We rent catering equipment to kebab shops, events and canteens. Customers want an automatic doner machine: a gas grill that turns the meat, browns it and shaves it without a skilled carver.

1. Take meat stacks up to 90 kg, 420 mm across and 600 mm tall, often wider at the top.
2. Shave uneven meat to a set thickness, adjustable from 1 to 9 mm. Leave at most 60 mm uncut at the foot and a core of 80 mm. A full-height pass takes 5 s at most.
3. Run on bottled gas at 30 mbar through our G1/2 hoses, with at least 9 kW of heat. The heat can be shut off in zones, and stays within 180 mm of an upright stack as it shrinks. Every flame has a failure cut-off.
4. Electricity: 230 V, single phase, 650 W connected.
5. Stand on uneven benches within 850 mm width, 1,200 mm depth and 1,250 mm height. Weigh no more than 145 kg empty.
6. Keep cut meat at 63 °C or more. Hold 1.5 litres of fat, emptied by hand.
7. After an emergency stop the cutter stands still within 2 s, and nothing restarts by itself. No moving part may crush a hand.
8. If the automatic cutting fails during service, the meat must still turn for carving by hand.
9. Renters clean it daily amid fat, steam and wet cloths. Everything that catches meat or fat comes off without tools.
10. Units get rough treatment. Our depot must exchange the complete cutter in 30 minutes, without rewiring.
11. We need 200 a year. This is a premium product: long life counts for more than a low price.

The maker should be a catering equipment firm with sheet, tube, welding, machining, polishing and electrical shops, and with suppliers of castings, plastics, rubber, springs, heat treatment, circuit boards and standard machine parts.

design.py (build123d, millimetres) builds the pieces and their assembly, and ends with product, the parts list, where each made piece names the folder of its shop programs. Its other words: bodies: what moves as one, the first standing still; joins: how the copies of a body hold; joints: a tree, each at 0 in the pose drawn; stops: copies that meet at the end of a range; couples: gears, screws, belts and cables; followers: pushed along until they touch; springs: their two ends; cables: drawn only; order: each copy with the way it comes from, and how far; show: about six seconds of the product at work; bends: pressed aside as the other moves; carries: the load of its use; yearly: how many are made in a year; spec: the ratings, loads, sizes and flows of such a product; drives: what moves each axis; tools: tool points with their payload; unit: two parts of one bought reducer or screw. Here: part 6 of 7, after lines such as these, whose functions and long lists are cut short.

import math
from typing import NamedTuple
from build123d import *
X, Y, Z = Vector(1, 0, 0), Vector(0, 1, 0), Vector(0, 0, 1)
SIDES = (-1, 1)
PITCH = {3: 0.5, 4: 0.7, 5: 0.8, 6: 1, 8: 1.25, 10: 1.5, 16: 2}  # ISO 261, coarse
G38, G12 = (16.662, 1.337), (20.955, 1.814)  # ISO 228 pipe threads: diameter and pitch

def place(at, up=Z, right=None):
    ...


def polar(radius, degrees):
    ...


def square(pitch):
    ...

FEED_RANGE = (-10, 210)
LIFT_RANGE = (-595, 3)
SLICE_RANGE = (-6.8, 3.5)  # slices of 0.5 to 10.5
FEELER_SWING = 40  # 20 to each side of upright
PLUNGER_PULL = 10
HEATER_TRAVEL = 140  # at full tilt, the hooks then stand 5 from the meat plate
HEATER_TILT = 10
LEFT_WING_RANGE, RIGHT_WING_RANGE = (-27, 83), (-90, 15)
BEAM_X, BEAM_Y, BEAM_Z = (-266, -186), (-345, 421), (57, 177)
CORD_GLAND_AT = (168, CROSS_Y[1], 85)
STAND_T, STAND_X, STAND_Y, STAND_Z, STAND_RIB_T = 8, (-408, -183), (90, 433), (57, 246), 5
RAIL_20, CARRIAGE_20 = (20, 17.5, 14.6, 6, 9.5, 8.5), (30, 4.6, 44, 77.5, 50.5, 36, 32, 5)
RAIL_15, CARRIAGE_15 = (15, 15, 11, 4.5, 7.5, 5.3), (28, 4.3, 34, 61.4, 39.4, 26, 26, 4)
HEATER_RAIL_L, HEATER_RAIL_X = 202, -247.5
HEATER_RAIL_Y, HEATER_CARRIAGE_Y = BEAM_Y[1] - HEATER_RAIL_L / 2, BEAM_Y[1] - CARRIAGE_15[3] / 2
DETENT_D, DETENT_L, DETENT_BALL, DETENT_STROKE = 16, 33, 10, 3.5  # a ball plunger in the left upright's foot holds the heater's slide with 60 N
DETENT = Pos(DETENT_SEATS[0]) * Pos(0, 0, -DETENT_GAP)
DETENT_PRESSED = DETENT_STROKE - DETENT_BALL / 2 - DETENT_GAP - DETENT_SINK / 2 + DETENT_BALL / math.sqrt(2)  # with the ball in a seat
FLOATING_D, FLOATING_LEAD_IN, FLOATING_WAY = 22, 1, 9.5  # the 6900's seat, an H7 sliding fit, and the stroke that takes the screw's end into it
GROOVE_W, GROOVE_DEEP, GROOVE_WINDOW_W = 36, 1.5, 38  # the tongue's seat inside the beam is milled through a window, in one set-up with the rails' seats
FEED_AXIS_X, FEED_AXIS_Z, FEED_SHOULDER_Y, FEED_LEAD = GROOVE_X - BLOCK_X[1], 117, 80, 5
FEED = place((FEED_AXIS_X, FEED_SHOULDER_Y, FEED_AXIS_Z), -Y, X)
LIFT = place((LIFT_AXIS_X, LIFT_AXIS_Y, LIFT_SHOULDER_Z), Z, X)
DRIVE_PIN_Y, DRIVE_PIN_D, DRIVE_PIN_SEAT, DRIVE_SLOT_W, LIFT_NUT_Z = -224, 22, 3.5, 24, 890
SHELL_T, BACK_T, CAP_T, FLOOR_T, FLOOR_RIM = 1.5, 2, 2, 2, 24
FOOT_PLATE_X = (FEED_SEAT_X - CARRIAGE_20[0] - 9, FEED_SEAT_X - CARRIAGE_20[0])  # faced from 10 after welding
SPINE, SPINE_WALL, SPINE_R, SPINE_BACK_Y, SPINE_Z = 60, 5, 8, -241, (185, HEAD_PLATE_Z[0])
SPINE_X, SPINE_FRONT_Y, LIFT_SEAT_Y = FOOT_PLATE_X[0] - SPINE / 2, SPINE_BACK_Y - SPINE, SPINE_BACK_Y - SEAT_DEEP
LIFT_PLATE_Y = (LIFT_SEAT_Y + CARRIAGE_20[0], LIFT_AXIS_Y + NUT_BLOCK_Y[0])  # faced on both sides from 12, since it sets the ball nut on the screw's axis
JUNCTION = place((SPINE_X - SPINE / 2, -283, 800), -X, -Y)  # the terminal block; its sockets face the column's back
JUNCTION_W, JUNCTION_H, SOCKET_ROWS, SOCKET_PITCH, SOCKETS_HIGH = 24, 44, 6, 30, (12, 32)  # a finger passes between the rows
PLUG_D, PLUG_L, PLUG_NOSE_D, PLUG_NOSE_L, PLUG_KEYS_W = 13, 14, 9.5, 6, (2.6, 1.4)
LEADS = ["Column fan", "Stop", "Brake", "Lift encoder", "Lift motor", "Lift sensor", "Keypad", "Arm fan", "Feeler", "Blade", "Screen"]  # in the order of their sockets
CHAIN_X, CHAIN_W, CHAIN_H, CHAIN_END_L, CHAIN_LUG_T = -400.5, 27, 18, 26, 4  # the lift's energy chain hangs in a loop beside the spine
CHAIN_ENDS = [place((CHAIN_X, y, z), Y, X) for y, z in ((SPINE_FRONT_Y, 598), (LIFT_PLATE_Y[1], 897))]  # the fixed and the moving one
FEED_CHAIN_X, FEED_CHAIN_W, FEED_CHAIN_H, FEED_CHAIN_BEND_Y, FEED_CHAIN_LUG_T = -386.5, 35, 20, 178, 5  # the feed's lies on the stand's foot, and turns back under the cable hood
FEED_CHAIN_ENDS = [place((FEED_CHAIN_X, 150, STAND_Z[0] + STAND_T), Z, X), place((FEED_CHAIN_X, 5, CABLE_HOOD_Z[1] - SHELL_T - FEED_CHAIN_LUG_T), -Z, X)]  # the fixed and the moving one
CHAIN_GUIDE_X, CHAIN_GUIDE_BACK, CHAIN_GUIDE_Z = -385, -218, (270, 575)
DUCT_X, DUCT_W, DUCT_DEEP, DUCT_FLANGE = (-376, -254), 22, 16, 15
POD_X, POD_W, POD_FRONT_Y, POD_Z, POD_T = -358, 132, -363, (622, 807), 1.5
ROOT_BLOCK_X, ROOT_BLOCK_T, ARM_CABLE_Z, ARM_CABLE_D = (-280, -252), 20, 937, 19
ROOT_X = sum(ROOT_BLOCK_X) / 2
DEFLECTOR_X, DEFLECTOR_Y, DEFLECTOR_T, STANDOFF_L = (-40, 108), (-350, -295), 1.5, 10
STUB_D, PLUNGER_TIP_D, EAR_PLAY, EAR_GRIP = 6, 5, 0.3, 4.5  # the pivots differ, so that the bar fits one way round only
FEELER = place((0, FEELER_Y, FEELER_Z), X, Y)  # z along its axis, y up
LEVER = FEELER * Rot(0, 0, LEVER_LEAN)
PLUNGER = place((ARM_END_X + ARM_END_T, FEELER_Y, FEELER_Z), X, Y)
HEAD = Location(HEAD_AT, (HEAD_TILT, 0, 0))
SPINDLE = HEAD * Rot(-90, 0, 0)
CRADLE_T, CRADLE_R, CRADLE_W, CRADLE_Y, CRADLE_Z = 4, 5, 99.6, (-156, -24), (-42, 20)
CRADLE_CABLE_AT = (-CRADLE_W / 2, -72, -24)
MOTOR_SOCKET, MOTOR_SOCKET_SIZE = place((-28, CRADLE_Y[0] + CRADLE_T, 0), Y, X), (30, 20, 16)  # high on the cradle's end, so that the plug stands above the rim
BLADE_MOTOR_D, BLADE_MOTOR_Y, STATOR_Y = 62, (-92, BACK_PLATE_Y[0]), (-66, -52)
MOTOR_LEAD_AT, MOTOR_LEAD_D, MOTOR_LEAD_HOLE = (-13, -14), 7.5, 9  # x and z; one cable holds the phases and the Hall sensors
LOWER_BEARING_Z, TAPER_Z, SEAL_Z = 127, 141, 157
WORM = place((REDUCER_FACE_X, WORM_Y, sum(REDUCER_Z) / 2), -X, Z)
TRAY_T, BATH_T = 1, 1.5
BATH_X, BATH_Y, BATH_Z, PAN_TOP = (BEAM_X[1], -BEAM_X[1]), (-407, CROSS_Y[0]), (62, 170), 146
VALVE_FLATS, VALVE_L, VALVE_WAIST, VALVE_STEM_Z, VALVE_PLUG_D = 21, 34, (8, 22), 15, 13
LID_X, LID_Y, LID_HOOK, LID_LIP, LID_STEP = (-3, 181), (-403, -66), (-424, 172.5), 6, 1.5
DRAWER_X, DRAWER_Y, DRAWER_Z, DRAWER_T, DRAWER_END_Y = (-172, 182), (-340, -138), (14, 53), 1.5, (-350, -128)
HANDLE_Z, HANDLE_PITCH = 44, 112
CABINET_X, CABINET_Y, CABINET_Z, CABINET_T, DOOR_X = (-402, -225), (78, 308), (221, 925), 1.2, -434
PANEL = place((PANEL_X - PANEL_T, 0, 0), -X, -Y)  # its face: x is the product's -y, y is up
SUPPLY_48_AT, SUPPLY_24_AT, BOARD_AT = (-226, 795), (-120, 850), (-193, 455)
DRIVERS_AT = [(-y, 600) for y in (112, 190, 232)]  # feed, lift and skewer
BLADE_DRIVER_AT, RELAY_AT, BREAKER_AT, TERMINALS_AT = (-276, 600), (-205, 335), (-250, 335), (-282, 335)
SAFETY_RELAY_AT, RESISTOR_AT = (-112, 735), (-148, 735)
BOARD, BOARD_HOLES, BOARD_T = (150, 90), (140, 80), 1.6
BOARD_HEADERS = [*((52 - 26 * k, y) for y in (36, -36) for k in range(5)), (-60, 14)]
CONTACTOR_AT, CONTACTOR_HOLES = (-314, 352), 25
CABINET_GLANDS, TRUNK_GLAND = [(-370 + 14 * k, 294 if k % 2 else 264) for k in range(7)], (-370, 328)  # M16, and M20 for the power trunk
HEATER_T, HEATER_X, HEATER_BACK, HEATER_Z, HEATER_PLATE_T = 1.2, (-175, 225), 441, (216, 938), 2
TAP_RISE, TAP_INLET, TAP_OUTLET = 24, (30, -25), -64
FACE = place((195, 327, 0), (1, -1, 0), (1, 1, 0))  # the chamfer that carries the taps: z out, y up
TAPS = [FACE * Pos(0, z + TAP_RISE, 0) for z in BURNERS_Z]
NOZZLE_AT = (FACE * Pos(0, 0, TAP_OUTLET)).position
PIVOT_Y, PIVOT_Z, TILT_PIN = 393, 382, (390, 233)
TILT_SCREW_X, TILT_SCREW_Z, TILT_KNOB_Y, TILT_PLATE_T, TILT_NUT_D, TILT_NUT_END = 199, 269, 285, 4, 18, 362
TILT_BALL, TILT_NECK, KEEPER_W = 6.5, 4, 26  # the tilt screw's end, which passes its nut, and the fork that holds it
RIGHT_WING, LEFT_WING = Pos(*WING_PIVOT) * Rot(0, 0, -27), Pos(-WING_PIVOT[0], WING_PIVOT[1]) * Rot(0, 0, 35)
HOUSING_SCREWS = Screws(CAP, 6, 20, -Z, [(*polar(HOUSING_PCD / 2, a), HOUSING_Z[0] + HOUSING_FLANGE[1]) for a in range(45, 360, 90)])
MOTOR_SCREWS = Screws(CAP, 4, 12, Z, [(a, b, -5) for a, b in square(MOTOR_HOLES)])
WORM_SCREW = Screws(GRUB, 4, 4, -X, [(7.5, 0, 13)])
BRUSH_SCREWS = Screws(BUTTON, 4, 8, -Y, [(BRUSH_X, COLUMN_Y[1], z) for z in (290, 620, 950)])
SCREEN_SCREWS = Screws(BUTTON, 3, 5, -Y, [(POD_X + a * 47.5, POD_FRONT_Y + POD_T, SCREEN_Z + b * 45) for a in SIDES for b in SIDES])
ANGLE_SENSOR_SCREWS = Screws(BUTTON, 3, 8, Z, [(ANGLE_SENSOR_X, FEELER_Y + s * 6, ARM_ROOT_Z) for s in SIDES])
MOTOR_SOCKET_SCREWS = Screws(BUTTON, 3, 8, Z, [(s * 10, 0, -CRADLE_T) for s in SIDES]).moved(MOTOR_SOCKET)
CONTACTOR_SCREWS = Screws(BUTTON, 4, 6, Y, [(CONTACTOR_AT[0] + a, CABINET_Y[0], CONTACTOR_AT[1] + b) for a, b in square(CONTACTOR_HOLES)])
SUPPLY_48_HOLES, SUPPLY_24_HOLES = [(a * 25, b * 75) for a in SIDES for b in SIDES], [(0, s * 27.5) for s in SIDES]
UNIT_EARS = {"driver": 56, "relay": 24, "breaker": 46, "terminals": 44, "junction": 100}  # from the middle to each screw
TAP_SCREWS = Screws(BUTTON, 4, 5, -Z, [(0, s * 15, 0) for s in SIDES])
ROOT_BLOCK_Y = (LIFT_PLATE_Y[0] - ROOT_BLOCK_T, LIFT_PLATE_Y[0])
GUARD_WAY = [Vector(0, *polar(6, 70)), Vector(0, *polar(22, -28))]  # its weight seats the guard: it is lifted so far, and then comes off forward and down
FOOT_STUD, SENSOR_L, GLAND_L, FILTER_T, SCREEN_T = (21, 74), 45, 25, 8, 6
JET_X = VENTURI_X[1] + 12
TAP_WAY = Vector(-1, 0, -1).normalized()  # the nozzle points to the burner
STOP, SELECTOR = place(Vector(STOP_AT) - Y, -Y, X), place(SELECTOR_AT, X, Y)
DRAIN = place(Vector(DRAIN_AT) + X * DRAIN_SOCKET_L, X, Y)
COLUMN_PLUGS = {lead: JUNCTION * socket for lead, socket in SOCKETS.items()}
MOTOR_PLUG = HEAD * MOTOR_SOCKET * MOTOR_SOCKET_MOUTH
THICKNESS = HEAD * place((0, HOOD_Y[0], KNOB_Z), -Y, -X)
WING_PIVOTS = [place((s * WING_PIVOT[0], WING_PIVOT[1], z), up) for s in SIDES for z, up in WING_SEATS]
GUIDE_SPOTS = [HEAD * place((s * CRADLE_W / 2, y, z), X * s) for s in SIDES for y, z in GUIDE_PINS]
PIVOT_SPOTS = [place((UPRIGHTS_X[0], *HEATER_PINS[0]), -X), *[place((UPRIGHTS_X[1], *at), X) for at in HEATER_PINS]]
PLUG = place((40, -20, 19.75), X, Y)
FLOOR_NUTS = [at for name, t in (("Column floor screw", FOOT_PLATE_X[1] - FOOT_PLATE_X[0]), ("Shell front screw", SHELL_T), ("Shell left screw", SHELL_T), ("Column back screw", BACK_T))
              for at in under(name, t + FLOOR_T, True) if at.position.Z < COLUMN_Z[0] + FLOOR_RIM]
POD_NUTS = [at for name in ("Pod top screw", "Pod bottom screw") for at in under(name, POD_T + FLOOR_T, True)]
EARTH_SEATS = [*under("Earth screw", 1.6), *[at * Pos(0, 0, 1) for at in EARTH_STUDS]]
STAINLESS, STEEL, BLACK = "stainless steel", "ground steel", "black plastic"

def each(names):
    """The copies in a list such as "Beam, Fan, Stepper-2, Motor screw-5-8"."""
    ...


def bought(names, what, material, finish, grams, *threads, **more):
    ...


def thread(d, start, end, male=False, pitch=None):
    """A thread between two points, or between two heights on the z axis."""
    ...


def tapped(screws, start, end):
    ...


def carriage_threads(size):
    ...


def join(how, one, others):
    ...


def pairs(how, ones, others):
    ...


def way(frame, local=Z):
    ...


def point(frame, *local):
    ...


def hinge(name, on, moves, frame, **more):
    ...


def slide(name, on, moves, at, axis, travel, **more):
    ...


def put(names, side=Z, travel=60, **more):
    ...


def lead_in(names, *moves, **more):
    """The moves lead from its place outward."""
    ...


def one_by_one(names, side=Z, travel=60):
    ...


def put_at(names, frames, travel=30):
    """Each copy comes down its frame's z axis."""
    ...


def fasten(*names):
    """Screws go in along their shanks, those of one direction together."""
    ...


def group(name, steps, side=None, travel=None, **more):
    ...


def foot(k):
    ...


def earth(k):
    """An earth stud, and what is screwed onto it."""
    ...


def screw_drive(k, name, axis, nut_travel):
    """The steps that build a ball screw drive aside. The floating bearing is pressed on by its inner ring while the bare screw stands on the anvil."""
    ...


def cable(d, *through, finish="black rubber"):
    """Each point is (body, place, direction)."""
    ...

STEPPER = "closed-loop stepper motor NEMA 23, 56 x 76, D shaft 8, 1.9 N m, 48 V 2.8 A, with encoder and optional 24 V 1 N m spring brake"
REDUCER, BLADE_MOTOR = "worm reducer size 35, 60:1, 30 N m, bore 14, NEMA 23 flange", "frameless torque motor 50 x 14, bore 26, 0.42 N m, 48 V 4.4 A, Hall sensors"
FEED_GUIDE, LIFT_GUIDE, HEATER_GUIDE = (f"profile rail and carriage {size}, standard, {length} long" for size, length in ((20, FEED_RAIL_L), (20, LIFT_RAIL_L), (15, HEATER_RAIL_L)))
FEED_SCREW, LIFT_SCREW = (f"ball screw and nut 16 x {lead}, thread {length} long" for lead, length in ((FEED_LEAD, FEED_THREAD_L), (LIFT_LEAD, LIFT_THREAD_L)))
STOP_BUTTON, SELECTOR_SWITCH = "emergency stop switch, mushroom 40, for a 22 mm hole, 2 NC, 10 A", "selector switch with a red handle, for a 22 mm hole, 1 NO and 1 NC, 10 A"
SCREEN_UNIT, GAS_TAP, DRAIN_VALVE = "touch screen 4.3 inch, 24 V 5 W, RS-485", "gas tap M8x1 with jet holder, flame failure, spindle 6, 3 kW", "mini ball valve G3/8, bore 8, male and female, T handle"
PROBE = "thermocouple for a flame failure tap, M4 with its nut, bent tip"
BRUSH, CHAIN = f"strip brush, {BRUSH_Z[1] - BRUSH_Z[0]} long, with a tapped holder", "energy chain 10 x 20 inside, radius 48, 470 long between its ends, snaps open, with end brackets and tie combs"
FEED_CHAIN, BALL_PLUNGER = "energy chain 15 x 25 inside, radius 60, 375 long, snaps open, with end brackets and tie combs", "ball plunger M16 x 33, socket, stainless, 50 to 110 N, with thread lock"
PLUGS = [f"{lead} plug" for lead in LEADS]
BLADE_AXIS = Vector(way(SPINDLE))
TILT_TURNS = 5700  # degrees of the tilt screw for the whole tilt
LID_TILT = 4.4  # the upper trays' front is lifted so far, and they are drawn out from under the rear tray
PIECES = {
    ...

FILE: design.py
    **bought("Earth stud", "weld stud M5 x 10, ISO 13918 PT, stainless", "stainless steel 304", STAINLESS, 1.6, thread(5, 2, 10, True)),
    **bought("Beam grommet", "push-in rubber grommet with a tapered lip, for a 22 mm hole, 22 x 16, 5 mm panel", "rubber", "black rubber", 2.5),
    **bought("Shell grommet", "push-in rubber grommet with a tapered lip, for an 18 mm hole, 18 x 14, 1.5 mm panel", "rubber", "black rubber", 1.2),
    **bought("Cradle grommet", "slit push-in rubber grommet with a tapered lip, for a 14 mm hole, 14 x 8, 4 mm panel", "rubber", "black rubber", 1.2),
    **bought("Drawer bung", "push-in blind grommet with a tapered lip, for a 10 mm hole, 1 mm panel, FKM", "rubber FKM", "black rubber", 1.1),
    **bought("Lever pin, Spring anchor", "grooved pin with a neck for a spring's loop, 4 x 20, DIN 1469 C, stainless", "stainless steel 303", STAINLESS, 2),
    **bought("Earth washer", "toothed lock washer DIN 6798 A, M5", "spring steel", "zinc steel", 0.2),
    **bought("Gland nut", "hex lock nut M16x1.5, 19 across flats, 2.8 high", "brass", "nickel", 3, thread(16, 0, 2.8, pitch=1.5)),
    **bought("Trunk gland", "cable gland M20x1.5, for 7 to 13 mm", "PA6", "grey plastic", 11, thread(20, -8, 0, True, 1.5)),
    **bought("Trunk gland nut", "hex lock nut M20x1.5, 24 across flats, 3 high", "brass", "nickel", 4.5, thread(20, 0, 3, pitch=1.5)),
    **bought("Feed rail", FEED_GUIDE, "bearing steel", STEEL, 884), **bought("Feed carriage", FEED_GUIDE, "bearing steel", STEEL, 300, *carriage_threads(CARRIAGE_20)),
    **bought("Lift rail", LIFT_GUIDE, "bearing steel", STEEL, 1685), **bought("Lift carriage", LIFT_GUIDE, "bearing steel", STEEL, 300, *carriage_threads(CARRIAGE_20)),
    **bought("Heater rail", HEATER_GUIDE, "bearing steel", STEEL, 322), **bought("Heater carriage", HEATER_GUIDE, "bearing steel", STEEL, 180, *carriage_threads(CARRIAGE_15)),
    **bought("Feed ball screw", FEED_SCREW, "bearing steel", STEEL, 660, thread(12, -36, -22, True, 1)), **bought("Feed ball nut", FEED_SCREW, "bearing steel", STEEL, 220),
    **bought("Lift ball screw", LIFT_SCREW, "bearing steel", STEEL, 1140, thread(12, -36, -22, True, 1)), **bought("Lift ball nut", LIFT_SCREW, "bearing steel", STEEL, 240),
    **bought("Bearing nut", "ball screw lock nut M12x1 with collar", "steel C45", "blackened steel", 22, thread(12, -30, -22, pitch=1)),
    **bought("Coupling", "clamp coupling 25 x 30, bores 8 and 10, 5 N m", "aluminium", "aluminium", 32),
    **bought("Stepper", STEPPER, "laminated steel", "black paint", 1040), **bought("Stepper shaft", STEPPER, "stainless steel 303", STEEL, 38),
    **bought("Encoder", STEPPER, "PA6", BLACK, 80), **bought("Lift brake", STEPPER, "steel", "zinc steel", 400),
    **bought("Reducer case", REDUCER, "aluminium", "aluminium", 1000, *tapped(HOUSING_SCREWS, 12, 22), *tapped(MOTOR_SCREWS.moved(WORM), 5, 13)),
    **bought("Worm wheel", REDUCER, "phosphor bronze", "bronze", 400), **bought("Worm", REDUCER, "steel", STEEL, 125, *tapped(WORM_SCREW, 0, 4)),
    **bought("Blade stator", BLADE_MOTOR, "laminated silicon steel", "copper", 114), **bought("Blade rotor", BLADE_MOTOR, "steel ring with neodymium magnets", "nickel", 49),
    **bought("Home sensor", "inductive proximity switch M8x1, 2 mm on all metals, 24 V, PNP", "brass", "nickel", 15, thread(8, -SENSOR_L, 0, True, 1)),
    **bought("Angle sensor", "magnetic angle sensor, 12 bit, 5 V, sealed", "PA6", BLACK, 14, *tapped(ANGLE_SENSOR_SCREWS, 2, 10)),
    **bought("Ball knob", "ball knob with brass insert DIN 319 E25, M6, black", "bakelite", BLACK, 13, thread(6, 0, 10)),
    **bought("Slot brush", BRUSH, "PA6", BLACK, 85, *tapped(BRUSH_SCREWS, 2, 10)), **bought("Slot bristles", BRUSH, "PA6", BLACK, 60, flexible=True),
    **bought("Chain end", CHAIN, "PA6-GF30", BLACK, 7), **bought("Feed chain end", FEED_CHAIN, "PA6-GF30", BLACK, 9),
    **bought("Fan", "axial fan 80 x 80 x 25, 24 V 2 W, with M4 inserts", "PBT-GF30", BLACK, 85, *[thread(4, (*at, 0), (*at, 10)) for at in square(71.5)]),
    **bought("Arm fan", "axial fan 40 x 40 x 10, 24 V 1 W, with M3 inserts", "PBT-GF30", BLACK, 16, *[thread(3, (*at, 0), (*at, 10)) for at in square(32)]),
    **bought("Column filter", "fan filter 110 x 93", "ABS", "grey plastic", 45), **bought("Cabinet filter", "fan filter 120 x 115", "ABS", "grey plastic", 60), **bought("Arm filter", "fan filter 42 x 42", "ABS", "grey plastic", 5),
    **bought("Screen case", SCREEN_UNIT, "PC-ABS", "light grey plastic", 260, *tapped(SCREEN_SCREWS, POD_T, 6)), **bought("Screen bezel", SCREEN_UNIT, "PC-ABS", "#38383a plastic", 12), **bought("Screen glass", SCREEN_UNIT, "glass", "#8a9094 plastic", 20),
    **bought("Keypad", "membrane keypad, self-adhesive, five keys in a matrix, and the green key on a 24 V contact of its own", "PET", "#aeb2b8 plastic", 12),
    **bought("Stop body", STOP_BUTTON, "PA6", BLACK, 14, thread(22, -13, -0.5, True, 1.5)), **bought("Stop head", STOP_BUTTON, "PA6", "#b8302e plastic", 14), **bought("Stop contacts", STOP_BUTTON, "PA6", "grey plastic", 28),
    **bought("Selector body", SELECTOR_SWITCH, "PA6", BLACK, 14, thread(22, -13, -0.5, True, 1.5)), **bought("Selector handle", SELECTOR_SWITCH, "PA6", "#b8302e plastic", 6), **bought("Selector contacts", SELECTOR_SWITCH, "PA6", "grey plastic", 20),
    **bought("Stop nut, Selector nut", "fixing ring M22x1.5", "PA6", "grey plastic", 4, thread(22, -6, 0, pitch=1.5)), **bought("Stop label", "legend plate 36 x 52 for a 22 mm button, yellow", "PC", "#d8cc2a plastic", 2),
    **bought("Mains plug", "moulded Schuko mains plug, 10 A, on a rubber cord 3 x 1 mm2", "PVC", BLACK, 140),
    **bought("Drive supply", "enclosed power supply 230 V to 48 V, 350 W, 700 W for 5 s, at least 85 % efficient", "aluminium", "aluminium", 760, *[thread(4, (*at, 0), (*at, 5)) for at in SUPPLY_48_HOLES]),
    **bought("Control supply", "enclosed power supply 230 V to 24 V, 50 W, at least 85 % efficient", "aluminium", "aluminium", 230, *[thread(4, (*at, 0), (*at, 5)) for at in SUPPLY_24_HOLES]),
    **bought("Stepper driver", "closed-loop stepper driver, 48 V 5 A, current limit, brake output, 24 V run input", "aluminium", "black paint", 280), **bought("Blade driver", "brushless motor driver, 48 V 15 A, current limit, Hall inputs", "aluminium", "black paint", 300),
    **bought("Element relay", "solid state relay for a panel, 230 V 10 A, 24 V input", "PBT-GF30", BLACK, 90), **bought("Circuit breaker", "circuit breaker 6 A, two poles, on a mounting foot", "PA6", "light grey plastic", 230),
    **bought("Contactor", "mini contactor 16 A, 2 NO and 2 NC poles, coil 24 V DC", "PA6", "grey plastic", 220, *tapped(CONTACTOR_SCREWS, CABINET_T, 8)),
    **bought("Safety relay", "safety relay 24 V, two channels, monitored reset, 3 NO, 6 A, on a mounting foot", "PA6", "#d8cc2a plastic", 210),
    **bought("Brake resistor", "aluminium-housed resistor 2 x 2.2 ohm, 50 W", "aluminium", "aluminium", 45),
    **bought("Column terminals", "plug-in terminal block, 48 ways, 20 A, eleven coded sockets", "PA6", "grey plastic", 220), **bought("Panel terminals", "three-level terminal block, 60 ways, 16 A", "PA6", "grey plastic", 190),
    **{name: bought(name, f"round keyed plug {PLUG_D} across, to 8 poles, 20 A, sealed, code {LEADS.index(lead) + 1}", "PA6", BLACK, 4)[name] for name, lead in (*zip(PLUGS, LEADS), ("Motor plug", "Blade"))},
    **bought("Motor socket", f"keyed socket on a foot, 8 poles, 20 A, sealed, code {LEADS.index('Blade') + 1}", "PA6", BLACK, 12, *tapped(MOTOR_SOCKET_SCREWS.moved(MOTOR_SOCKET.inverse()), CRADLE_T, 10)),
    **bought("Element block", "ceramic terminal block, three poles, 16 A 450 V", "steatite ceramic", "white paint", 22),
    **bought("Earth terminal", "ring terminal M5, 1.5 mm2", "copper", "tin", 0.5),
    **bought("Warming element", "tubular heating element 230 V 250 W, U 36 x 280, with thermostat and thermal fuse", "stainless steel 304", "blackened steel", 110),
    **bought("Drawer handle", "bridge handle, 112 between M6 inserts", "PA6-GF30", BLACK, 48, *[thread(6, (s * HANDLE_PITCH / 2, 0, 0), (s * HANDLE_PITCH / 2, 0, 12)) for s in SIDES]),
    **bought("Drain valve", DRAIN_VALVE, "stainless steel 316", STAINLESS, 70, thread(G38[0], -9, 0, True, G38[1])), **bought("Drain handle", DRAIN_VALVE, "stainless steel 316", STAINLESS, 18),
    **bought("Ceramic plaque", "perforated ceramic burner plaque 182 x 138 x 13", "cordierite ceramic", "#ffa850 paint", 290),
    **bought("Gas tap", GAS_TAP, "aluminium", "aluminium", 95, *tapped(TAP_SCREWS, HEATER_T, HEATER_T + 4), thread(8, (14, 0, TAP_INLET[1]), (22.5, 0, TAP_INLET[1]), True, 1),
             thread(6, *[Z * TAP_OUTLET + TAP_WAY * (NOZZLE_AT.X - JET_X - deep) for deep in (0, 5.5)], pitch=0.75)),
    **bought("Tap plug", GAS_TAP, "brass", "brass", 14), **bought("Gas jet", "gas jet M6x0.75, 0.85 mm", "brass", "brass", 1.6, thread(6, -4.5, 0, True, 0.75)),
    **bought("Gas knob", "gas tap knob 58 across, for a 6 mm D spindle", "PBT-GF30", BLACK, 30),
    **bought("Thermocouple", PROBE, "nickel silver", "nickel", 4, thread(4, 0, 5.5, True)), **bought("Thermocouple nut", PROBE, "nickel silver", "nickel", 0.5, thread(4, 0, 2.2)),
    **bought("Burner gasket", "burner gasket 182 x 138 x 3, ceramic fibre felt, 1260 C", "ceramic fibre felt", "white paint", 4),
    **bought("Tilt knob", "hexagon knob 46 with a ball-ended stud M8 x 108", "bakelite", BLACK, 70, thread(8, TILT_KNOB_Y - PIVOT_Y + 2 * TILT_BALL, 0, True)),
}

BODIES = {
    "frame": [],
    "column": each("Feed carriage, Feed carriage screw, Nut block-1, Feed ball nut, Ball nut screw-1-4, Drive pin, Drive shim, Drive washer, Drive pin screw, Spine, Column foot, Column head, Sensor lug, Lift rail, Lift rail screw, "
                   "Motor block-2, Bearing retainer-2, Retainer screw-5-8, Fixed bearing outer-3-4, Floating bearing outer-2, Stepper-2, Lift brake, Encoder-2, Motor screw-5-8, Lift block screw, Home sensor-2, Sensor nut-2, "
                   "Buffer, Column floor, Floor nut, Column floor screw, Column shell, Shell grommet, Shell front screw, Shell right screw, Shell left screw, Shell standoff, Column back, Column back screw, Cable hood, Slot brush, Slot bristles, Brush screw, "
                   "Column cap, Column cap screw, Column cap bolt, Pod bracket, Pod nut, Pod, Pod top screw, Pod bottom screw, Screen case, Screen bezel, Screen glass, Screen screw, Keypad, "
                   "Stop body, Stop contacts, Stop label, Stop nut, Fan-1, Column filter, Fan screw-1-4, Column terminals, Junction screw, Chain lug, Chain guide, Chain end-1, Chain screw-1-2, "
                   "Feed chain lug, Feed chain end-2, Feed chain screw-3-4, Trunk gland-2, Trunk gland nut-2, Cable gland-10, Gland nut-10, " + ", ".join(PLUGS)),
    "feed screw": each("Feed ball screw, Fixed bearing inner-1-2, Floating bearing inner-1, Screw circlip-1, Bearing nut-1, Coupling-1, Stepper shaft-1"),
    "lift screw": each("Lift ball screw, Fixed bearing inner-3-4, Floating bearing inner-2, Screw circlip-2, Bearing nut-2, Coupling-2, Stepper shaft-2"),
    "arm": each("Lift carriage, Lift carriage screw, Lift plate, Nut block-2, Nut block screw, Lift ball nut, Ball nut screw-5-8, Arm root, Arm beam, Arm top, Arm end, Root block, Feeler block, Cradle, Cradle front, Thickness nut, Cradle grommet, Plunger barrel, "
                "Plunger spring, Arm screw, Arm floor, Arm floor screw, Arm fan, Arm filter, Arm fan screw, Angle sensor, Angle sensor screw, Deflector, Deflector nut, Deflector standoff, Deflector screw, "
                "Feeler bearing outer, Feeler dowel, Spring anchor, Feeler spring, Guide pin, Guide pad, Guide washer, Root dowel, Root sleeve, Chain end-2, Chain screw-3-4, Cable duct, Duct screw, "
                "Motor socket, Motor socket screw, Motor plug"),
    "cutter": each("Hood, Hood end, Back plate, Guard, Guard screw, Guard pin, Motor housing, End shield, Motor sleeve, Blade stator, Front bearing outer, Housing circlip, Rear bearing outer, Bearing spring, Spindle seal, Blade motor screw, End shield screw, Thickness washer"),
    "blade": each("Spindle, Blade rotor, Front bearing inner, Spindle circlip, Rear bearing inner, Blade hub, Blade pin, Blade, Blade screw"),
    "thickness screw": each("Thickness screw, Thickness clip"),
    "feeler": each("Feeler bar, Feeler ear, Plunger ear, Feeler shaft, Feeler collar, Feeler bearing inner, Feeler pin, Lever pin, Lever screw, Feeler magnet"),
    "plunger": each("Plunger pin, Ball knob"),
    "skewer": each("Skewer shaft, Shaft key, Worm wheel, Taper bearing cone, Lower bearing inner, Shaft circlip, Hub, Hub pin, Hub cap, Hub screw, Drive ball, Centre ball, Skewer foot, Skewer disc, Skewer bar, Skewer tip, Meat plate"),
    "worm": each("Worm, Worm screw, Stepper shaft-3"),
    "heater carriage": each("Heater carriage, Heater carriage screw, Left upright, Right upright, Heater tie, Tilt keeper, Spring lug-2, Tilt spring, Slider, Slider screw, Heater pin, Detent body"),
    "detent ball": each("Detent ball"),
    "heater": each("Right cheek, Left cheek, Burner frame, Heater top, Heater bottom, Heater back, Heater back nut, Heater back screw, Burner rib, Hook, Spring lug-1, Apron, Apron screw, Apron nut, Burner stud, Ceramic plaque, Burner gasket, Burner box, Burner screw, "
                   "Venturi, Thermocouple, Thermocouple nut, Manifold, Manifold cap, Tap boss, Gas inlet, Inlet bracket, Inlet screw, Inlet nut, Gas tap, Tap screw, Gas jet, Tilt plate, Tilt nut, Tilt plate screw, Wing pin, Wing pin nut, Wing shim, Wave washer"),
    "tilt knob": each("Tilt knob"), "left wing": each("Left wing"), "right wing": each("Right wing"),
    **{f"tap {k}": each(f"Tap plug-{k}, Gas knob-{k}") for k in range(1, 5)},
    "drawer": each("Drawer, Drawer front, Drawer back, Drawer bung, Drawer handle, Handle screw"),
    "drain handle": each("Drain handle"), "stop head": each("Stop head"), "selector handle": each("Selector handle"),
}

JOINS = [
    # Where the folded walls of one piece meet (bath, pan, rear tray, element cover, burner boxes, door, pod, guard, cradle, arm root), the seam is welded tight and dressed; it is drawn open
    *join("weld", "Beam", "Beam plug, Cross member, Cover bracket"), *join("weld", "Cross member", "Cross end, Cross foot, Tray bearer"),
    *join("weld", "Carrier back", "Carrier side, Carrier flange, Foot pad"), *join("weld", "Carrier side", "Carrier cap"),
    *join("weld", "Post", "Post foot, Post gusset, Post top"), *join("weld", "Post foot", "Post gusset"), *join("weld", "Cabinet stand", "Stand rib"),
    *join("weld", "Spine", "Column foot, Column head, Sensor lug, Chain lug, Chain guide"),
    *join("weld", "Column shell", "Pod bracket"), *join("weld", "Cable hood", "Column back, Feed chain lug"), *join("glue", "Column shell", "Keypad"), *join("glue", "Cradle", "Guide pad"), *join("crimp", "Slot brush", "Slot bristles"),
    *join("weld", "Arm root", "Arm beam, Root block, Feeler block"), *join("weld", "Arm beam", "Feeler block, Arm top, Arm end, Cradle"), *join("weld", "Cradle", "Cradle front"), *join("weld", "Arm end", "Plunger barrel"),
    *join("weld", "Feeler bar", "Feeler ear, Plunger ear"), *join("weld", "Hood", "Hood end, Back plate"), *join("weld", "Skewer disc", "Skewer foot, Skewer bar"),
    *join("weld", "Bath", "Drain socket, Standpipe, Pan bearer, Drawer rail, Weld stud"), *join("weld", "Bath bracket", "Bracket pad"), *join("weld", "Pan", "Pan spout"), *join("weld", "Drawer", "Drawer front, Drawer back"),
    *pairs("weld", "Cabinet floor, Cabinet door, Bath", "Earth stud"), *join("weld", "Rear tray", "Tray collar, Tray lug"), *join("weld", "Cabinet", "Cabinet floor, Cabinet top"), *join("weld", "Heater tie", "Left upright, Right upright, Spring lug-2, Tilt keeper"),
    *join("weld", "Burner frame", "Right cheek, Left cheek, Heater top, Heater bottom, Burner rib, Hook, Burner stud"), *join("weld", "Heater top, Heater bottom", "Right cheek, Left cheek"), *join("weld", "Heater bottom", "Spring lug-1"),
    *pairs("weld", "Burner box", "Venturi"), *join("weld", "Manifold", "Manifold cap, Gas inlet, Tap boss"), *join("weld", "Gas inlet", "Inlet bracket"), *join("weld", "Tilt plate", "Tilt nut"),
    *join("press", "Cradle", "Thickness nut"), *join("press", "Cabinet", "Door nut"), *join("press", "Left cheek", "Heater back nut-1-3"), *join("press", "Right cheek", "Heater back nut-4-6, Inlet nut"), *join("press", "Top bracket", "Top bush"),
    *join("press", "Column floor", "Floor nut"), *join("press", "Pod bracket", "Pod nut"), *join("press", "Arm beam", "Deflector nut"), *join("press", "Burner frame", "Apron nut"),
    *join("press", "Feed ball screw", "Floating bearing inner-1"), *join("press", "Lift ball screw", "Floating bearing inner-2"),
    *join("press", "Nut block-1", "Drive pin"), *join("press", "Root block", "Root dowel, Root sleeve"), *join("press", "Column terminals", ", ".join(PLUGS)), *join("press", "Motor socket", "Motor plug"),
    *join("clamp", "Coupling-1", "Feed ball screw, Stepper shaft-1"), *join("clamp", "Coupling-2", "Lift ball screw, Stepper shaft-2"),
    *join("press", "Skewer housing", "Taper bearing cup, Lower bearing outer, Skewer seal"), *join("press", "Skewer shaft", "Taper bearing cone, Lower bearing inner, Shaft key"),
    *join("press", "Hub", "Hub pin"), *join("press", "Hub cap", "Centre ball"), *join("rests", "Skewer foot", "Centre ball, Drive ball"), *join("rests", "Meat plate", "Skewer disc"),
    *join("press", "Motor housing", "Front bearing outer, Spindle seal"), *join("glue", "Motor housing", "Blade stator"), *join("glue", "Spindle", "Blade rotor"), *join("glue", "End shield", "Motor sleeve"),
    *join("press", "Spindle", "Front bearing inner, Rear bearing inner, Blade hub"), *join("press", "Blade hub", "Blade pin"), *join("press", "Back plate", "Guard pin"),
    *join("press", "Feeler block", "Feeler bearing outer, Feeler dowel, Spring anchor"), *join("press", "Feeler shaft", "Feeler pin"), *join("press", "Feeler collar", "Lever pin"), *join("glue", "Feeler collar", "Feeler magnet"),
    *pairs("glue", "Ceramic plaque", "Burner gasket"),  # with a high-temperature cement
    *pairs("press", "Tap plug", "Gas knob"), *pairs("snap", "Beam, Column shell, Cradle, Drawer", "Beam grommet, Shell grommet, Cradle grommet, Drawer bung"),
    *join("rests", "Pan", "Pan bearer"), *join("rests", "Strainer", "Pan"), *join("rests", "Plain tray", "Strainer"), *join("rests", "Upper tray-1", "Pan"), *join("rests", "Upper tray-2", "Upper tray-1"),
    *join("rests", "Rear tray", "Tray bearer"), *join("rests", "Oil shield", "Bath"),
]

JOINTS = [
    hinge("skewer", "frame", "skewer", Pos(0, 0, TAPER_Z)), hinge("worm", "frame", "worm", WORM),
    slide("feed", "frame", "column", (FOOT_PLATE_X[1], DRIVE_PIN_Y, FEED_AXIS_Z), Y, FEED_RANGE), hinge("feed screw", "frame", "feed screw", FEED),
    slide("lift", "column", "arm", (SPINE_X, LIFT_PLATE_Y[0], LIFT_NUT_Z), Z, LIFT_RANGE), hinge("lift screw", "column", "lift screw", LIFT),
    slide("slice", "arm", "cutter", point(THICKNESS), BLADE_AXIS, SLICE_RANGE), hinge("blade", "cutter", "blade", SPINDLE),
    hinge("thickness screw", "cutter", "thickness screw", THICKNESS, range=[-360 * end for end in SLICE_RANGE[::-1]], holds_by=each("Thickness washer, Thickness clip")),
    hinge("feeler", "arm", "feeler", FEELER, range=(-FEELER_SWING, 0)), slide("plunger", "arm", "plunger", point(PLUNGER), X, (0, PLUNGER_PULL)),
    slide("heater slide", "frame", "heater carriage", (HEATER_RAIL_X, HEATER_CARRIAGE_Y, BEAM_Z[1]), -Y, (0, HEATER_TRAVEL), holds_by=each("Detent ball, Cabinet stand")),
    slide("detent", "heater carriage", "detent ball", point(DETENT), -Z, (-DETENT_PRESSED, DETENT_STROKE - DETENT_PRESSED)),
    hinge("heater tilt", "heater carriage", "heater", place((0, PIVOT_Y, PIVOT_Z), -X), range=(0, HEATER_TILT)),
    {"name": "tilt screw", "type": "screw", "on": "heater", "moves": "tilt knob", "at": (TILT_SCREW_X, TILT_NUT_END, TILT_SCREW_Z), "axis": tuple(Y), "pitch": PITCH[8], "range": (0, TILT_TURNS)},
    hinge("left wing", "heater", "left wing", LEFT_WING, range=LEFT_WING_RANGE, holds_by=each("Wave washer-1, Left wing")),
    hinge("right wing", "heater", "right wing", RIGHT_WING, range=RIGHT_WING_RANGE, holds_by=each("Wave washer-3, Right wing")),
    *[hinge(f"tap {k}", "heater", f"tap {k}", frame, range=(-90, 120), holds_by=each(f"Tap plug-{k}, Gas tap-{k}")) for k, frame in enumerate(TAPS, 1)],
    slide("drawer", "frame", "drawer", (0, sum(DRAWER_Y) / 2, DRAWER_Z[1]), X, (0, DRAWER_X[1] - DRAWER_X[0]), comes_out=True),
    hinge("drain", "frame", "drain handle", DRAIN * place((0, 0, VALVE_STEM_Z), Y), range=(-90, 0), holds_by=each("Drain handle, Drain valve")),
    slide("stop", "column", "stop head", point(STOP), Y, (0, 5)),
    hinge("selector", "frame", "selector handle", SELECTOR, range=(-90, 0), holds_by=each("Selector handle, Selector body")),
]

ORDER = [
    # The base, welded and on its feet
    *put("Beam"), *put("Beam plug", -Y), *put("Cross member", X), *put("Cross end", X), *put("Cross foot", -Z), *put("Tray bearer"), *put("Cover bracket"), *put("Beam grommet", -X, 15), *foot(1), *foot(2),
    *put("Selector body, Selector handle", X), *lead_in("Selector nut", X * -50, Z * -70), *lead_in("Selector contacts", X * -20, Z * -70), *put("Cable gland-1", Y), *lead_in("Gland nut-1", Y * -10, X * -30, Z * -50),
    # The feed
    *group("feed drive", screw_drive(1, "Feed", FEED, 400)), *lead_in("@feed drive", Y * FLOATING_WAY, X * -(GROOVE_DEEP + 0.2), Y * 800),
    *fasten("Feed block screw"), *put("Beam front", -Y), *fasten("Beam front screw"),
    *put("Home sensor-1", -Z), *put("Sensor nut-1", -Z, 30), *put("Feed rail", -X), *fasten("Feed rail screw"), *put("Feed carriage-2, Feed carriage-4", -Y, 250), *put("Feed carriage-1, Feed carriage-3", -Y, 150),
    # The skewer's drive
    *group("skewer bearing", [*put("Skewer housing"), *put("Taper bearing cup, Taper bearing cone"), *put("Skewer shaft", Z, 120), *put("Lower bearing inner, Lower bearing outer", -Z, 90), *put("Shaft circlip", -Z, 80),
                              *put("Shaft key", X, 20), *put("Skewer seal"), *put("Hub"), *put("Hub pin", X), *put("Drive ball"), *put("Hub cap"), *put("Centre ball"), *fasten("Hub screw")], Z, 90),
    *group("reducer", [*put("Reducer case, Worm wheel, Worm"), *put("Stepper-3, Stepper shaft-3, Encoder-3", X), *fasten("Motor screw-9-12"), *put("Worm screw", Z, 40)], -Z, 90), *fasten("Housing screw"), *foot(3),
    # The heater's carriage
    *group("carrier", [*put("Carrier back"), *put("Carrier side", -Y), *put("Carrier flange", -X), *put("Carrier cap", -Y), *put("Foot pad", -Z), *foot(5)], X, 60),
    *put("Carrier washer", X, 10), *fasten("Carrier screw"), *put("Heater rail"), *fasten("Heater rail screw", "Heater stop screw"), *put("Heater carriage", Y, 80), *put("Beam rear", Y), *fasten("Beam rear screw"),
    *group("uprights", [*put("Heater tie"), *put("Left upright", -X), *put("Right upright", X), *put("Spring lug-2", -Z), *put("Tilt keeper", -Z), *put("Slider", -Z), *fasten("Slider screw"),
                        *put("Detent body, Detent ball", -Z, 40)], Z, 60), *fasten("Heater carriage screw"),
    # The column's frame, and the lift
    *put("Drive shim", -X), *put("Drive pin", -X),
    *group("column frame", [*put("Spine"), *put("Column foot", X), *put("Column head"), *put("Sensor lug", -X), *put("Chain lug, Chain guide", -Y),
                            *put("Lift rail", Y), *fasten("Lift rail screw"), *put("Lift carriage-2", -Z, 800), *put("Lift carriage-1", -Z, 700),
                            *put("Buffer-1", Z, 10), *put("Buffer-2", -Z, 10), *put("Home sensor-2", -Y), *put("Sensor nut-2", Y), *put("Lift plate", Y), *fasten("Lift carriage screw"), *put("Shell standoff", X, 12),
                            *put("Column terminals", -X), *fasten("Junction screw"), *put("Chain end", -X), *fasten("Chain screw")], -X, 80),
    *put("Drive washer", -X, 10), *fasten("Feed carriage screw", "Drive pin screw"),
    *group("lift drive", screw_drive(2, "Lift", LIFT, 750)), *lead_in("@lift drive", Z * -FLOATING_WAY, X * -5.5, Y * 100),
    *fasten("Lift block screw", "Nut block screw"), *group("column floor", [*put("Column floor"), *put_at("Floor nut", FLOOR_NUTS, 10)], -X, 130), *fasten("Column floor screw"),
    *put("Feed cover", -Y, 800), *fasten("Cover screw"),
    # The arm
    *group("arm", [
        *put("Arm beam"), *put("Deflector nut", Z, 10), *put("Cradle"), *put("Cradle front", BLADE_AXIS), *put("Thickness nut", BLADE_AXIS, 10), *put("Feeler block", Y), *put("Arm root"), *put("Root block", -Z), *put("Arm top"), *put("Arm end", X), *put("Plunger barrel", X), *put("Cradle grommet", X, 15),
        *put("Root dowel, Root sleeve", Y, 35), *put("Motor socket", way(HEAD), 80), *fasten("Motor socket screw"), *put_at("Guide pad", GUIDE_SPOTS),
        *put("Plunger spring", -X, 40), *put("Plunger pin", -X), *put("Ball knob", X, 20), *put("Feeler bearing inner-1, Feeler bearing outer-1", -X, 10), *put("Feeler bearing inner-2, Feeler bearing outer-2", X, 10),
        *put("Feeler dowel, Spring anchor", -X, 15), *group("feeler shaft", [*put("Feeler shaft"), *put("Feeler pin", X)], X, 40),
        *group("feeler lever", [*put("Feeler collar"), *put("Lever pin", way(LEVER, Y)), *put("Feeler magnet", -X)], -X, 15), *fasten("Lever screw"), *put("Feeler spring", -X, 15),
        *group("arm floor", [*put("Arm floor"), *put("Arm fan"), *put("Arm filter", -Z), *fasten("Arm fan screw"), *put("Angle sensor"), *fasten("Angle sensor screw")], -Z, 50), *fasten("Arm floor screw"),
        *put("Deflector standoff", -Z), *put("Deflector", -Z), *fasten("Deflector screw"),
        *group("feeler bar", [*put("Feeler bar"), *put("Feeler ear", -X), *put("Plunger ear", X)]),
        {"put": ["@feeler bar"], "path": [[EAR_GRIP + EAR_PLAY, 0, 0], [0, 0, -60]], "aside": {copy: [PLUNGER_PULL, 0, 0] for copy in BODIES["plunger"]}},
        # The cutting unit is held above the cradle while its plug goes in; the loop in its cable lets it rise 150
        *put("Motor plug", way(HEAD), 30),
        *group("cutter", [
            *put("Hood"), *put("Hood end", -BLADE_AXIS), *put("Back plate", BLADE_AXIS), *put("Guard pin-1", -X, 10), *put("Guard pin-2", X, 10),
            *group("blade motor", [*put("Motor housing"), *put("Front bearing inner, Front bearing outer", -BLADE_AXIS, 90), *put("Housing circlip", -BLADE_AXIS, 90), *put("Blade stator", -BLADE_AXIS),
                                   *group("rotor", [*put("Spindle"), *put("Blade rotor", -BLADE_AXIS)], -BLADE_AXIS, 110), *put("Spindle circlip", BLADE_AXIS, 25), *put("Spindle seal", BLADE_AXIS, 20),
                                   *put("Rear bearing inner, Rear bearing outer", -BLADE_AXIS),
                                   *put("Bearing spring", -BLADE_AXIS), *put("End shield", -BLADE_AXIS), *put("Motor sleeve", -BLADE_AXIS, 15), *fasten("End shield screw")]),
            *lead_in("@blade motor", BLADE_AXIS * -13, way(HEAD, Z * -80)), *fasten("Blade motor screw"),
            *put("Blade hub", BLADE_AXIS), *put("Blade pin", BLADE_AXIS), *put("Blade", BLADE_AXIS), *put("Blade screw", BLADE_AXIS)], way(HEAD), 120),
        *put_at("Guide washer", GUIDE_SPOTS), *put_at("Guide pin", GUIDE_SPOTS),
        *put("Thickness washer", way(HEAD, -Z), 30), *put("Thickness screw", -BLADE_AXIS), *put("Thickness clip", way(THICKNESS, Y), 30),
        *lead_in("Guard", *[way(HEAD, move) for move in GUARD_WAY], BLADE_AXIS * 60), *put("Guard screw-1", -X, 10), *put("Guard screw-2", X, 10)], -Y, 150),
    *fasten("Arm screw"), *put("Cable duct", -X, 170), *fasten("Duct screw"),
    # The column's covers; the leads are plugged in from the left, while the shell stands 250 before its place
    *[step for plugs in (PLUGS[:SOCKET_ROWS], PLUGS[SOCKET_ROWS:]) for step in lead_in(", ".join(plugs), Y * (PLUG_NOSE_L + 2), X * -60)],
    *group("shell", [*put("Column shell"), *put("Pod bracket", -Y), *put_at("Pod nut", POD_NUTS, 10), *put("Shell grommet", -Y, 10), *put("Keypad", -Y), *put("Stop label", -Y), *put("Stop body, Stop head", -Y), *put("Stop nut", Y), *put("Stop contacts", Y),
                     *put("Fan-1", Y, 100), *put("Column filter", -X), *fasten("Fan screw-1-4"),
                     *group("pod", [*put("Pod"), *put("Screen case, Screen bezel, Screen glass", -Y), *fasten("Screen screw")], -Y, 60), *fasten("Pod top screw", "Pod bottom screw")], -Y, 250),
    *fasten("Shell front screw", "Shell left screw", "Shell right screw"),
    *group("column back", [*put("Column back"), *put("Cable hood", Y), *put("Feed chain lug", -Z, 130), *put("Feed chain end-2", -Z, 130), *fasten("Feed chain screw-3-4"),
                           *put("Trunk gland-2, Cable gland-10", Y), *put("Trunk gland nut-2, Gland nut-10", -Y, 10), *put("Slot brush, Slot bristles", -X, 150), *fasten("Brush screw")], Y, 90), *fasten("Column back screw"),
    *put("Column cap"), *fasten("Column cap screw", "Column cap bolt"),
    # The cabinet and the post
    *group("stand", [*put("Cabinet stand"), *put("Stand rib", Y, 10), *put("Feed chain end-1", Z, 30), *fasten("Feed chain screw-1-2")]),
    *lead_in("@stand", Z * DETENT_STROKE, X * -150), *fasten("Stand screw"), *foot(4),
    *group("cabinet", [*put("Cabinet"), *put("Cabinet floor", -Z), *put("Cabinet top"), *earth(1), *put("Door nut-1-2", Y, 10), *put("Door nut-3-4", -Y, 10),
                       *put("Cable gland-2-8, Trunk gland-1", Y), *put("Gland nut-2-8, Trunk gland nut-1", -Y, 10)], Z, 800),
    *fasten("Cabinet screw"),
    *group("panel", [*put("Panel"), *put("Panel standoff", X), *put("Board standoff", -X), *put("Drive supply, Control supply", -X), *fasten("Supply screw"),
                     *put("Stepper driver, Blade driver, Element relay, Circuit breaker, Panel terminals, Safety relay, Brake resistor", -X), *fasten("Unit screw"), *put("Main board", -X), *fasten("Board screw"),
                     *put("Earth washer-1", -X), *put("Earth terminal-1", -X), *fasten("Earth screw"), *put("Earth nut-1", X)]),
    *put("@panel", -X, 200),
    *fasten("Panel screw"), *put("Contactor", -X, 120), *fasten("Contactor screw"),
    *group("door", [*put("Cabinet door"), *earth(2), *put("Fan-2", X), *put("Cabinet filter", -X), *fasten("Fan screw-5-8")], -X, 60), *fasten("Door screw"),
    *group("post", [*put("Post"), *put("Post foot", -Z), *put("Post gusset", -Y), *put("Post top")], Z, 750), *put("Post screw", Z, 750),
    # The bath and the trays
    *group("bath", [*put("Bath"), *put("Drain socket", X), *put("Standpipe", -Z), *put("Pan bearer", Z, 120), *put("Drawer rail", -Z), *put("Weld stud", -Z), *earth(3), *put("Warming element", -Z), *put("Element clamp, Element block", -Z),
                    *put("Element washer", -Z), *put("Element nut", -Z), *put("Cover standoff", -Z), *group("element cover", [*put("Element cover"), *put("Cable gland-9", Y), *put("Gland nut-9", -Y, 10)], -Z, 40),
                    *fasten("Element cover screw"), *put("Drain valve, Drain handle", X)], -Y, 400), *lead_in("Bath side screw", X * 30, Z * 80), *fasten("Bath rear screw"),
    *group("bath bracket", [*put("Bath bracket"), *put("Bracket pad", Y)], -Y, 80), *fasten("Bath bracket screw"),
    *group("pan", [*put("Pan"), *put("Pan spout", -Z), *put("Strainer", Z, 110), *put("Plain tray", Z, 110)]), *lead_in("@pan", Z * 36, X * 6.5, Z * 90),
    *group("rear tray", [*put("Rear tray"), *put("Tray collar"), *put("Tray lug", -Z)]), *lead_in("@rear tray", Z * 5.5, X * 6, Z * 60), *lead_in("Oil shield", Z * 11, Y * -450),
    *group("upper trays", one_by_one("Upper tray")),
    *lead_in("@upper trays", (0, *polar(12, 180 - LID_TILT)), Z * 70, Y * -400, turn={"at": (0, LID_Y[1], PAN_TOP), "axis": tuple(-X), "angle": LID_TILT}),
    *group("drawer", [*put("Drawer"), *put("Drawer front", X), *put("Drawer back", -X), *put("Drawer bung", -Y, 10), *put("Drawer handle", X), *fasten("Handle screw")], X, 400),
    # The heater
    *group("heater", [
        *put("Burner frame"), *put("Right cheek", X), *put("Left cheek", -X), *put("Heater top"), *put("Heater bottom", -Z), *put("Burner rib", -Y), *put("Hook", -Y), *put("Spring lug-1"),
        *put("Burner stud", Y), *put("Heater back nut, Inlet nut", -Y, 10), *put("Apron nut", Y, 10),
        *group("tilt nut", [*put("Tilt plate"), *put("Tilt nut", Y)], way(FACE, -Z), 40), *fasten("Tilt plate screw"),
        *[step for k in range(1, 5) for step in lead_in(f"Thermocouple-{k}, Thermocouple nut-{k}", X * -40, Y * 130)], *put("Ceramic plaque", Y, 130), *put("Burner gasket", Y, 130),
        *group("gas rail", [*put("Manifold"), *put("Manifold cap-1", -Z), *put("Manifold cap-2"), *group("inlet", [*put("Gas inlet"), *put("Inlet bracket", -Y, 90)], Y, 20), *put("Tap boss", way(FACE, -X), 20),
                            *[step for k in range(1, 5) for step in put(f"Gas tap-{k}, Tap plug-{k}", way(FACE, -X), 20)], *put("Gas jet", -X, 10)]),
        *lead_in("@gas rail", way(FACE, Z * -20), Y * 120), *fasten("Tap screw", "Inlet screw"), *put("Gas knob", way(FACE), 20),
        *[step for k in range(1, 5) for step in group(f"burner {k}", [*put(f"Burner box-{k}"), *put(f"Venturi-{k}", X, 150)], Y, 130)], *fasten("Burner screw"),
        *put("Heater back", Y), *fasten("Heater back screw"), *put("Apron", -Y), *fasten("Apron screw"), *put("Tilt knob", -Y, 120)], Z, 800),
    *put_at("Heater pin", PIVOT_SPOTS), *lead_in("Tilt spring", X * 20, Y * 130),
    *put_at("Wing shim", WING_PIVOTS, 10), *put("Left wing", -Y, 100), *put("Right wing", -Y, 100), *put_at("Wave washer", WING_PIVOTS, 10), *put_at("Wing pin", WING_PIVOTS, 10),
    *[step for k, at in enumerate(WING_PIVOTS, 1) for step in lead_in(f"Wing pin nut-{k}", way(at, Z * -5), X * math.copysign(30, -at.position.X), Y * -60, Z * 800)],
    # The skewer
    *group("skewer", [*put("Skewer bar"), *put("Skewer disc", -Z), *put("Skewer foot", -Z), *put("Skewer tip")], Z, 30), *put("Meat plate", -Y, 170),
    *group("top bracket", [*put("Top bracket"), *put("Top bush")], Z, 40), *fasten("Bracket screw"), *put("Mains plug", -Y, 20),
]

# The electrics
# 230 V, 3 A: plug, cord, 6 A breaker; from there both supplies, and the relay of the 250 W warming element, whose cable ends on a ceramic block under the element's cover.
#   The earth core has its own screw on the panel; from there a wire goes to a stud on the cabinet, on its door and, in the element's cable, on the bath.
# 48 V, 7.3 A, and 14.6 A for 5 s; all drives take 390 W at their ratings, which never fall together, and 440 W with the blade at its driver's limit.
#   Through the contactor: the drivers of blade, feed and lift. Through a contact of the safety relay: the skewer's driver.
#   Feed, lift and skewer steppers (2.8 A) and their encoders: a 5 A driver each, by a cable of 4 x 0.75 mm2 and three pairs.
#   Blade motor (4.4 A): the 15 A driver, limited to 6 A, by a hybrid cable, 7.5 across, of 3 x 1 mm2 and, for its Hall sensors, 5 x 0.14 mm2. The motor's own lies in a loop round the thickness screw.
# 24 V, 2.1 A: control supply, main board; from there the screen, the three fans, the two home sensors, the element's relay and the safety relay.
#   The board keeps the element's relay open while the blade runs.
# 5 V, 0.5 A: the board's regulator, for its controller, the step and direction lines, the keypad and the angle sensor.
# The stop button's two contacts are the safety relay's channels. The relay stays off, also after a mains failure, until the keypad's green key resets it.
#   That key lies outside the matrix: it switches 24 V through its own core of the signal trunk, J10.8 and J11.6 to the relay's reset input. The controller reads it, but can't work it.
#   The relay alone feeds the selector. In one position that feeds the skewer driver's run input, so that the meat turns if the electronics fail, with blade, feed and lift dead.
#   In the other it feeds the contactor's coil and, through the lift driver's brake output, the brake (0.3 A); the controller can drop each. So the brake closes when the lift loses its 48 V.
#   As the contactor drops, its NC poles put the blade's phases on the resistors, which stop it within a second.
# Two trunks, 12 x 1 mm2 for power and 30 x 0.14 mm2 for signals, go to a terminal block on the spine, where each of the column's leads has a plug with its own code.
#   They come wired to that block. Their free ends are drawn through the glands in the column's back, laid in the feed's energy chain, tied to its combs, and wired in the cabinet.
#   The other leads come finished, and are threaded plug first: the arm's two thin ones before the blade's, whose slit grommet is pushed in last.
OUT = -X  # away from the panel
COIL_AT, COIL_R = (219, 0), 78
TRUNK_X = (CHAIN_GUIDE_X + SHELL_T + SPINE_X - SPINE / 2) / 2  # the trunks rise midway between the chain's guide and the spine
GLAND_LOOPS = {0: 36, 1: 42, 7: 54}  # the cord and the trunks start close to their glands, and reach them in a loop of this radius


def on_panel(at, a, b, high):
    return Vector(point(PANEL, at[0] + a, at[1] + b, high))


def breaker(k):
    return on_panel(BREAKER_AT, 9 - 18 * (k % 2), k // 2 * 28 - 28, 70)


def terminal(k):
    return on_panel(TERMINALS_AT, 5 - 10 * (k % 2), k // 2 * 10 - 34, 70)


def driver(number, k):
    return on_panel([*DRIVERS_AT, BLADE_DRIVER_AT][number], 0, 35 - 35 * k, 70 if number == 3 else 75)


def header(k):
    return on_panel(BOARD_AT, *BOARD_HEADERS[k], STANDOFF_L + BOARD_T)


def contactor(k):
    return Vector(CONTACTOR_AT[0] - 22.5, CABINET_Y[0] + 10 + 10 * k, CONTACTOR_AT[1] + 18)


def earth_lead(k, a, b):
    """A place on a ring terminal's rim."""
    return Vector(point(EARTH_SEATS[k], a, b, 1.1))


def jumper(d, start, end, out=125, finish="grey plastic"):
    """A wire inside the cabinet, that arches so far from the panel."""
    middle = (start + end) / 2
    return cable(d, ("frame", start, OUT), ("frame", (PANEL.position.X - out, middle.Y, middle.Z), (0, end.Y - start.Y, end.Z - start.Z)), ("frame", end, -OUT), finish=finish)


def leave(start, gland):
    """From a unit on the panel, out through a gland, and down."""
    x, z = [*CABINET_GLANDS, TRUNK_GLAND][gland]
    wall, bend = CABINET_Y[1], 45 if gland % 2 else 30
    inside = [((min(x - 10, -335), max(start.Y - 25, 170), (start.Z + z) / 2 + 20), -Z)]
    if r := GLAND_LOOPS.get(gland):
        rise, back = start + (-r, 0, r), start.Y - 2 * r
        inside = [(rise, Z), (((rise.X + x) / 2, start.Y - r, max(rise.Z, z + r) + r), -Y), ((x, back, z + r), -Z), ((x, back + r, z), Y)]
    return [("frame", at, along) for at, along in [(start, OUT), *inside, ((x, wall - 15, z), Y), ((x, wall + GLAND_L, z), Y), ((x, wall + GLAND_L + bend, z - bend), -Z)]]


def under_base(start, gland, lane, *rest):
    run = [((-355 - 10 * lane, 378, 80), -Z), ((-305, 345 - 14 * lane, 30), X - Y), ((-215, 240 - 14 * lane, 35), X - Y)]
    return [*leave(start, gland), *[("frame", at, along) for at, along in [*run, *rest]]]


def safety_relay(k):
    return on_panel(SAFETY_RELAY_AT, 0, 30 - 15 * k, 100)


def junction(side, high):
    """A place on the lower end of the column's terminal block."""
    return "column", point(JUNCTION, side, 5 - UNIT_EARS["junction"], high), Z


def from_plug(lead, rise, *rest):
    """Out of a plug in the column, and up (1) or down (-1) beside the spine."""
    start, reach = Vector(point(COLUMN_PLUGS[lead], 0, 0, PLUG_L)), 13 + 5 * (LEADS.index(lead) % SOCKET_ROWS if rise < 0 else 0)
    return [("column", at, along) for at, along in [(start, Y), (start + (0, reach, rise * reach), Z * rise), *rest]]


def down_lane(lead, *rest):
    """Behind the chain's guide, to the column's foot."""
    _, (_, turn, _) = from_plug(lead, -1)
    return from_plug(lead, -1, ((turn.X, turn.Y, CHAIN_GUIDE_Z[0]), -Z), *rest)


def feed_loop(side=0):
    fixed, moving = (Vector(point(end, side, 0, FEED_CHAIN_H / 2)) + Y * CHAIN_END_L / 2 for end in FEED_CHAIN_ENDS)
    radius, low = (moving.Z - fixed.Z) / 2, Vector(fixed.X, FEED_CHAIN_BEND_Y, fixed.Z)
    return [("frame", fixed, Y), ("column", low + (0, radius, radius), Z), ("column", low + Z * 2 * radius, -Y), ("column", moving, -Y)]


def trunk(d, start, gland, lane, side, back_gland, y, end):
    """Down the cabinet's back, forward along the stand's foot, round into the feed's chain, through the column's back and up the spine."""
    loop, floor, (x, wall, z) = feed_loop(side), STAND_Z[0] + STAND_T + d / 2 + 0.5, back_gland
    mouth, tail = (at - Y * CHAIN_END_L for _, at, _ in (loop[0], loop[-1]))
    turn = (lane - mouth.X) / 2
    stand = [((lane - 10, 385, floor + 55), -Z), ((lane, 330, floor), -Y), ((lane, mouth.Y, floor), -Y), ((lane - turn, mouth.Y - turn, floor + 2), -X), (mouth, Y)]
    column = [(tail, -Y), ((x, wall + GLAND_L, z), -Y), ((x, y + 45, z), -Y), (((x + TRUNK_X) / 2, y, z + 50), Z), ((TRUNK_X, end[1][1], 330), Z), ((TRUNK_X, end[1][1], CHAIN_GUIDE_Z[1]), Z)]
    return cable(d, *leave(start, gland), *[("frame", at, along) for at, along in stand], *loop, *[("column", at, along) for at, along in column], end)


def chain_loop(side=0):
    fixed, moving = (Vector(point(end, side, 0, CHAIN_H / 2)) - Z * CHAIN_END_L / 2 for end in CHAIN_ENDS)
    radius = (moving.Y - fixed.Y) / 2
    return [("column", fixed, -Z), ("column", fixed + (0, radius, -8 - radius), Y), ("arm", moving, Z)]


def into_arm(d, lead, side, a, b, *rest):
    """From a plug through the chain and the duct, side by side, and through the sleeve in the arm's root."""
    loop, bend, x, y, z = chain_loop(side), 3 * d + 1, ROOT_X + a, LIFT_PLATE_Y[1] + DUCT_DEEP - TRAY_T - d / 2 - 0.3, ARM_CABLE_Z + b
    (_, fixed, _), _, (_, moving, _) = loop
    duct = [(moving + Z * CHAIN_END_L, Z), ((DUCT_X[0], moving.Y, z), X), ((x - bend, y, z), X), ((x, y - bend, z), -Y), ((x, ROOT_BLOCK_Y[0] - 2, z), -Y)]
    return cable(d, *from_plug(lead, -1, ((fixed.X, -245, 690), -Y - Z), (fixed + Z * CHAIN_END_L, -Z)), *loop, *[("arm", at, along) for at, along in [*duct, *rest]])


def in_head(*through):
    return [(point(HEAD, at), way(HEAD, along)) for at, along in through]


SOCKET_INLET = point(MOTOR_SOCKET, 0, MOTOR_SOCKET_SIZE[1] / 2, MOTOR_SOCKET_SIZE[2] / 2)
TO_MOTOR_SOCKET = [((-225, -280, 948), X - Y), ((-140, -322, 950), X),
                   *in_head((Vector(CRADLE_CABLE_AT) - X * 4, X), (Vector(CRADLE_CABLE_AT) + X * CRADLE_T, X), ((-22, -97, -30), -Y), ((-27, -120, -33.5), -Y), (SOCKET_INLET, Z))]
MOTOR_LOOP = [("arm", point(MOTOR_PLUG, 0, 0, PLUG_L), way(HEAD)), *[("arm", *spot) for spot in in_head(((0, -141, 52), X), ((30, -137, 20), -Z))],
              *[("cutter", *spot) for spot in in_head(((11, -125, MOTOR_LEAD_AT[1]), -X), *[((MOTOR_LEAD_AT[0], y, MOTOR_LEAD_AT[1]), Y) for y in (BLADE_MOTOR_Y[0] - 8, STATOR_Y[0] - 4)])]]
CORD_COIL = [((COIL_AT[0] + polar(COIL_R, a)[0], COIL_AT[1] + polar(COIL_R, a)[1], 4.2 + (a + 855) * 10 / 360), (*polar(1, a - 90), 0)) for a in range(90, -856, -45)]
EARTH_GREEN = "green plastic"
CABLES = [
    cable(8, *under_base(breaker(0), 0, 3, ((60, -8, 45), X), ((135, -10, 60), X + Z), ((164, 15, 85), Y), (Vector(CORD_GLAND_AT) - Y * 12, Y), (Vector(CORD_GLAND_AT) + Y * GLAND_L, Y), ((170, 120, 55), -Z), *CORD_COIL, (point(PLUG, 0, 0, 62), -X))),
    jumper(5, breaker(2), on_panel(SUPPLY_48_AT, -30, -95, 30), 160), jumper(5, breaker(3), on_panel(SUPPLY_24_AT, 0, -40, 82), 175), jumper(3, breaker(4), on_panel(RELAY_AT, -12, 10, 23), 95),
    jumper(3, breaker(1), earth_lead(0, -5, 0), 100, EARTH_GREEN),
    cable(3, ("frame", earth_lead(0, 0, -5), OUT), ("frame", (-290, 175, 260), OUT - Z), ("frame", earth_lead(1, 5, 0), OUT), finish=EARTH_GREEN),
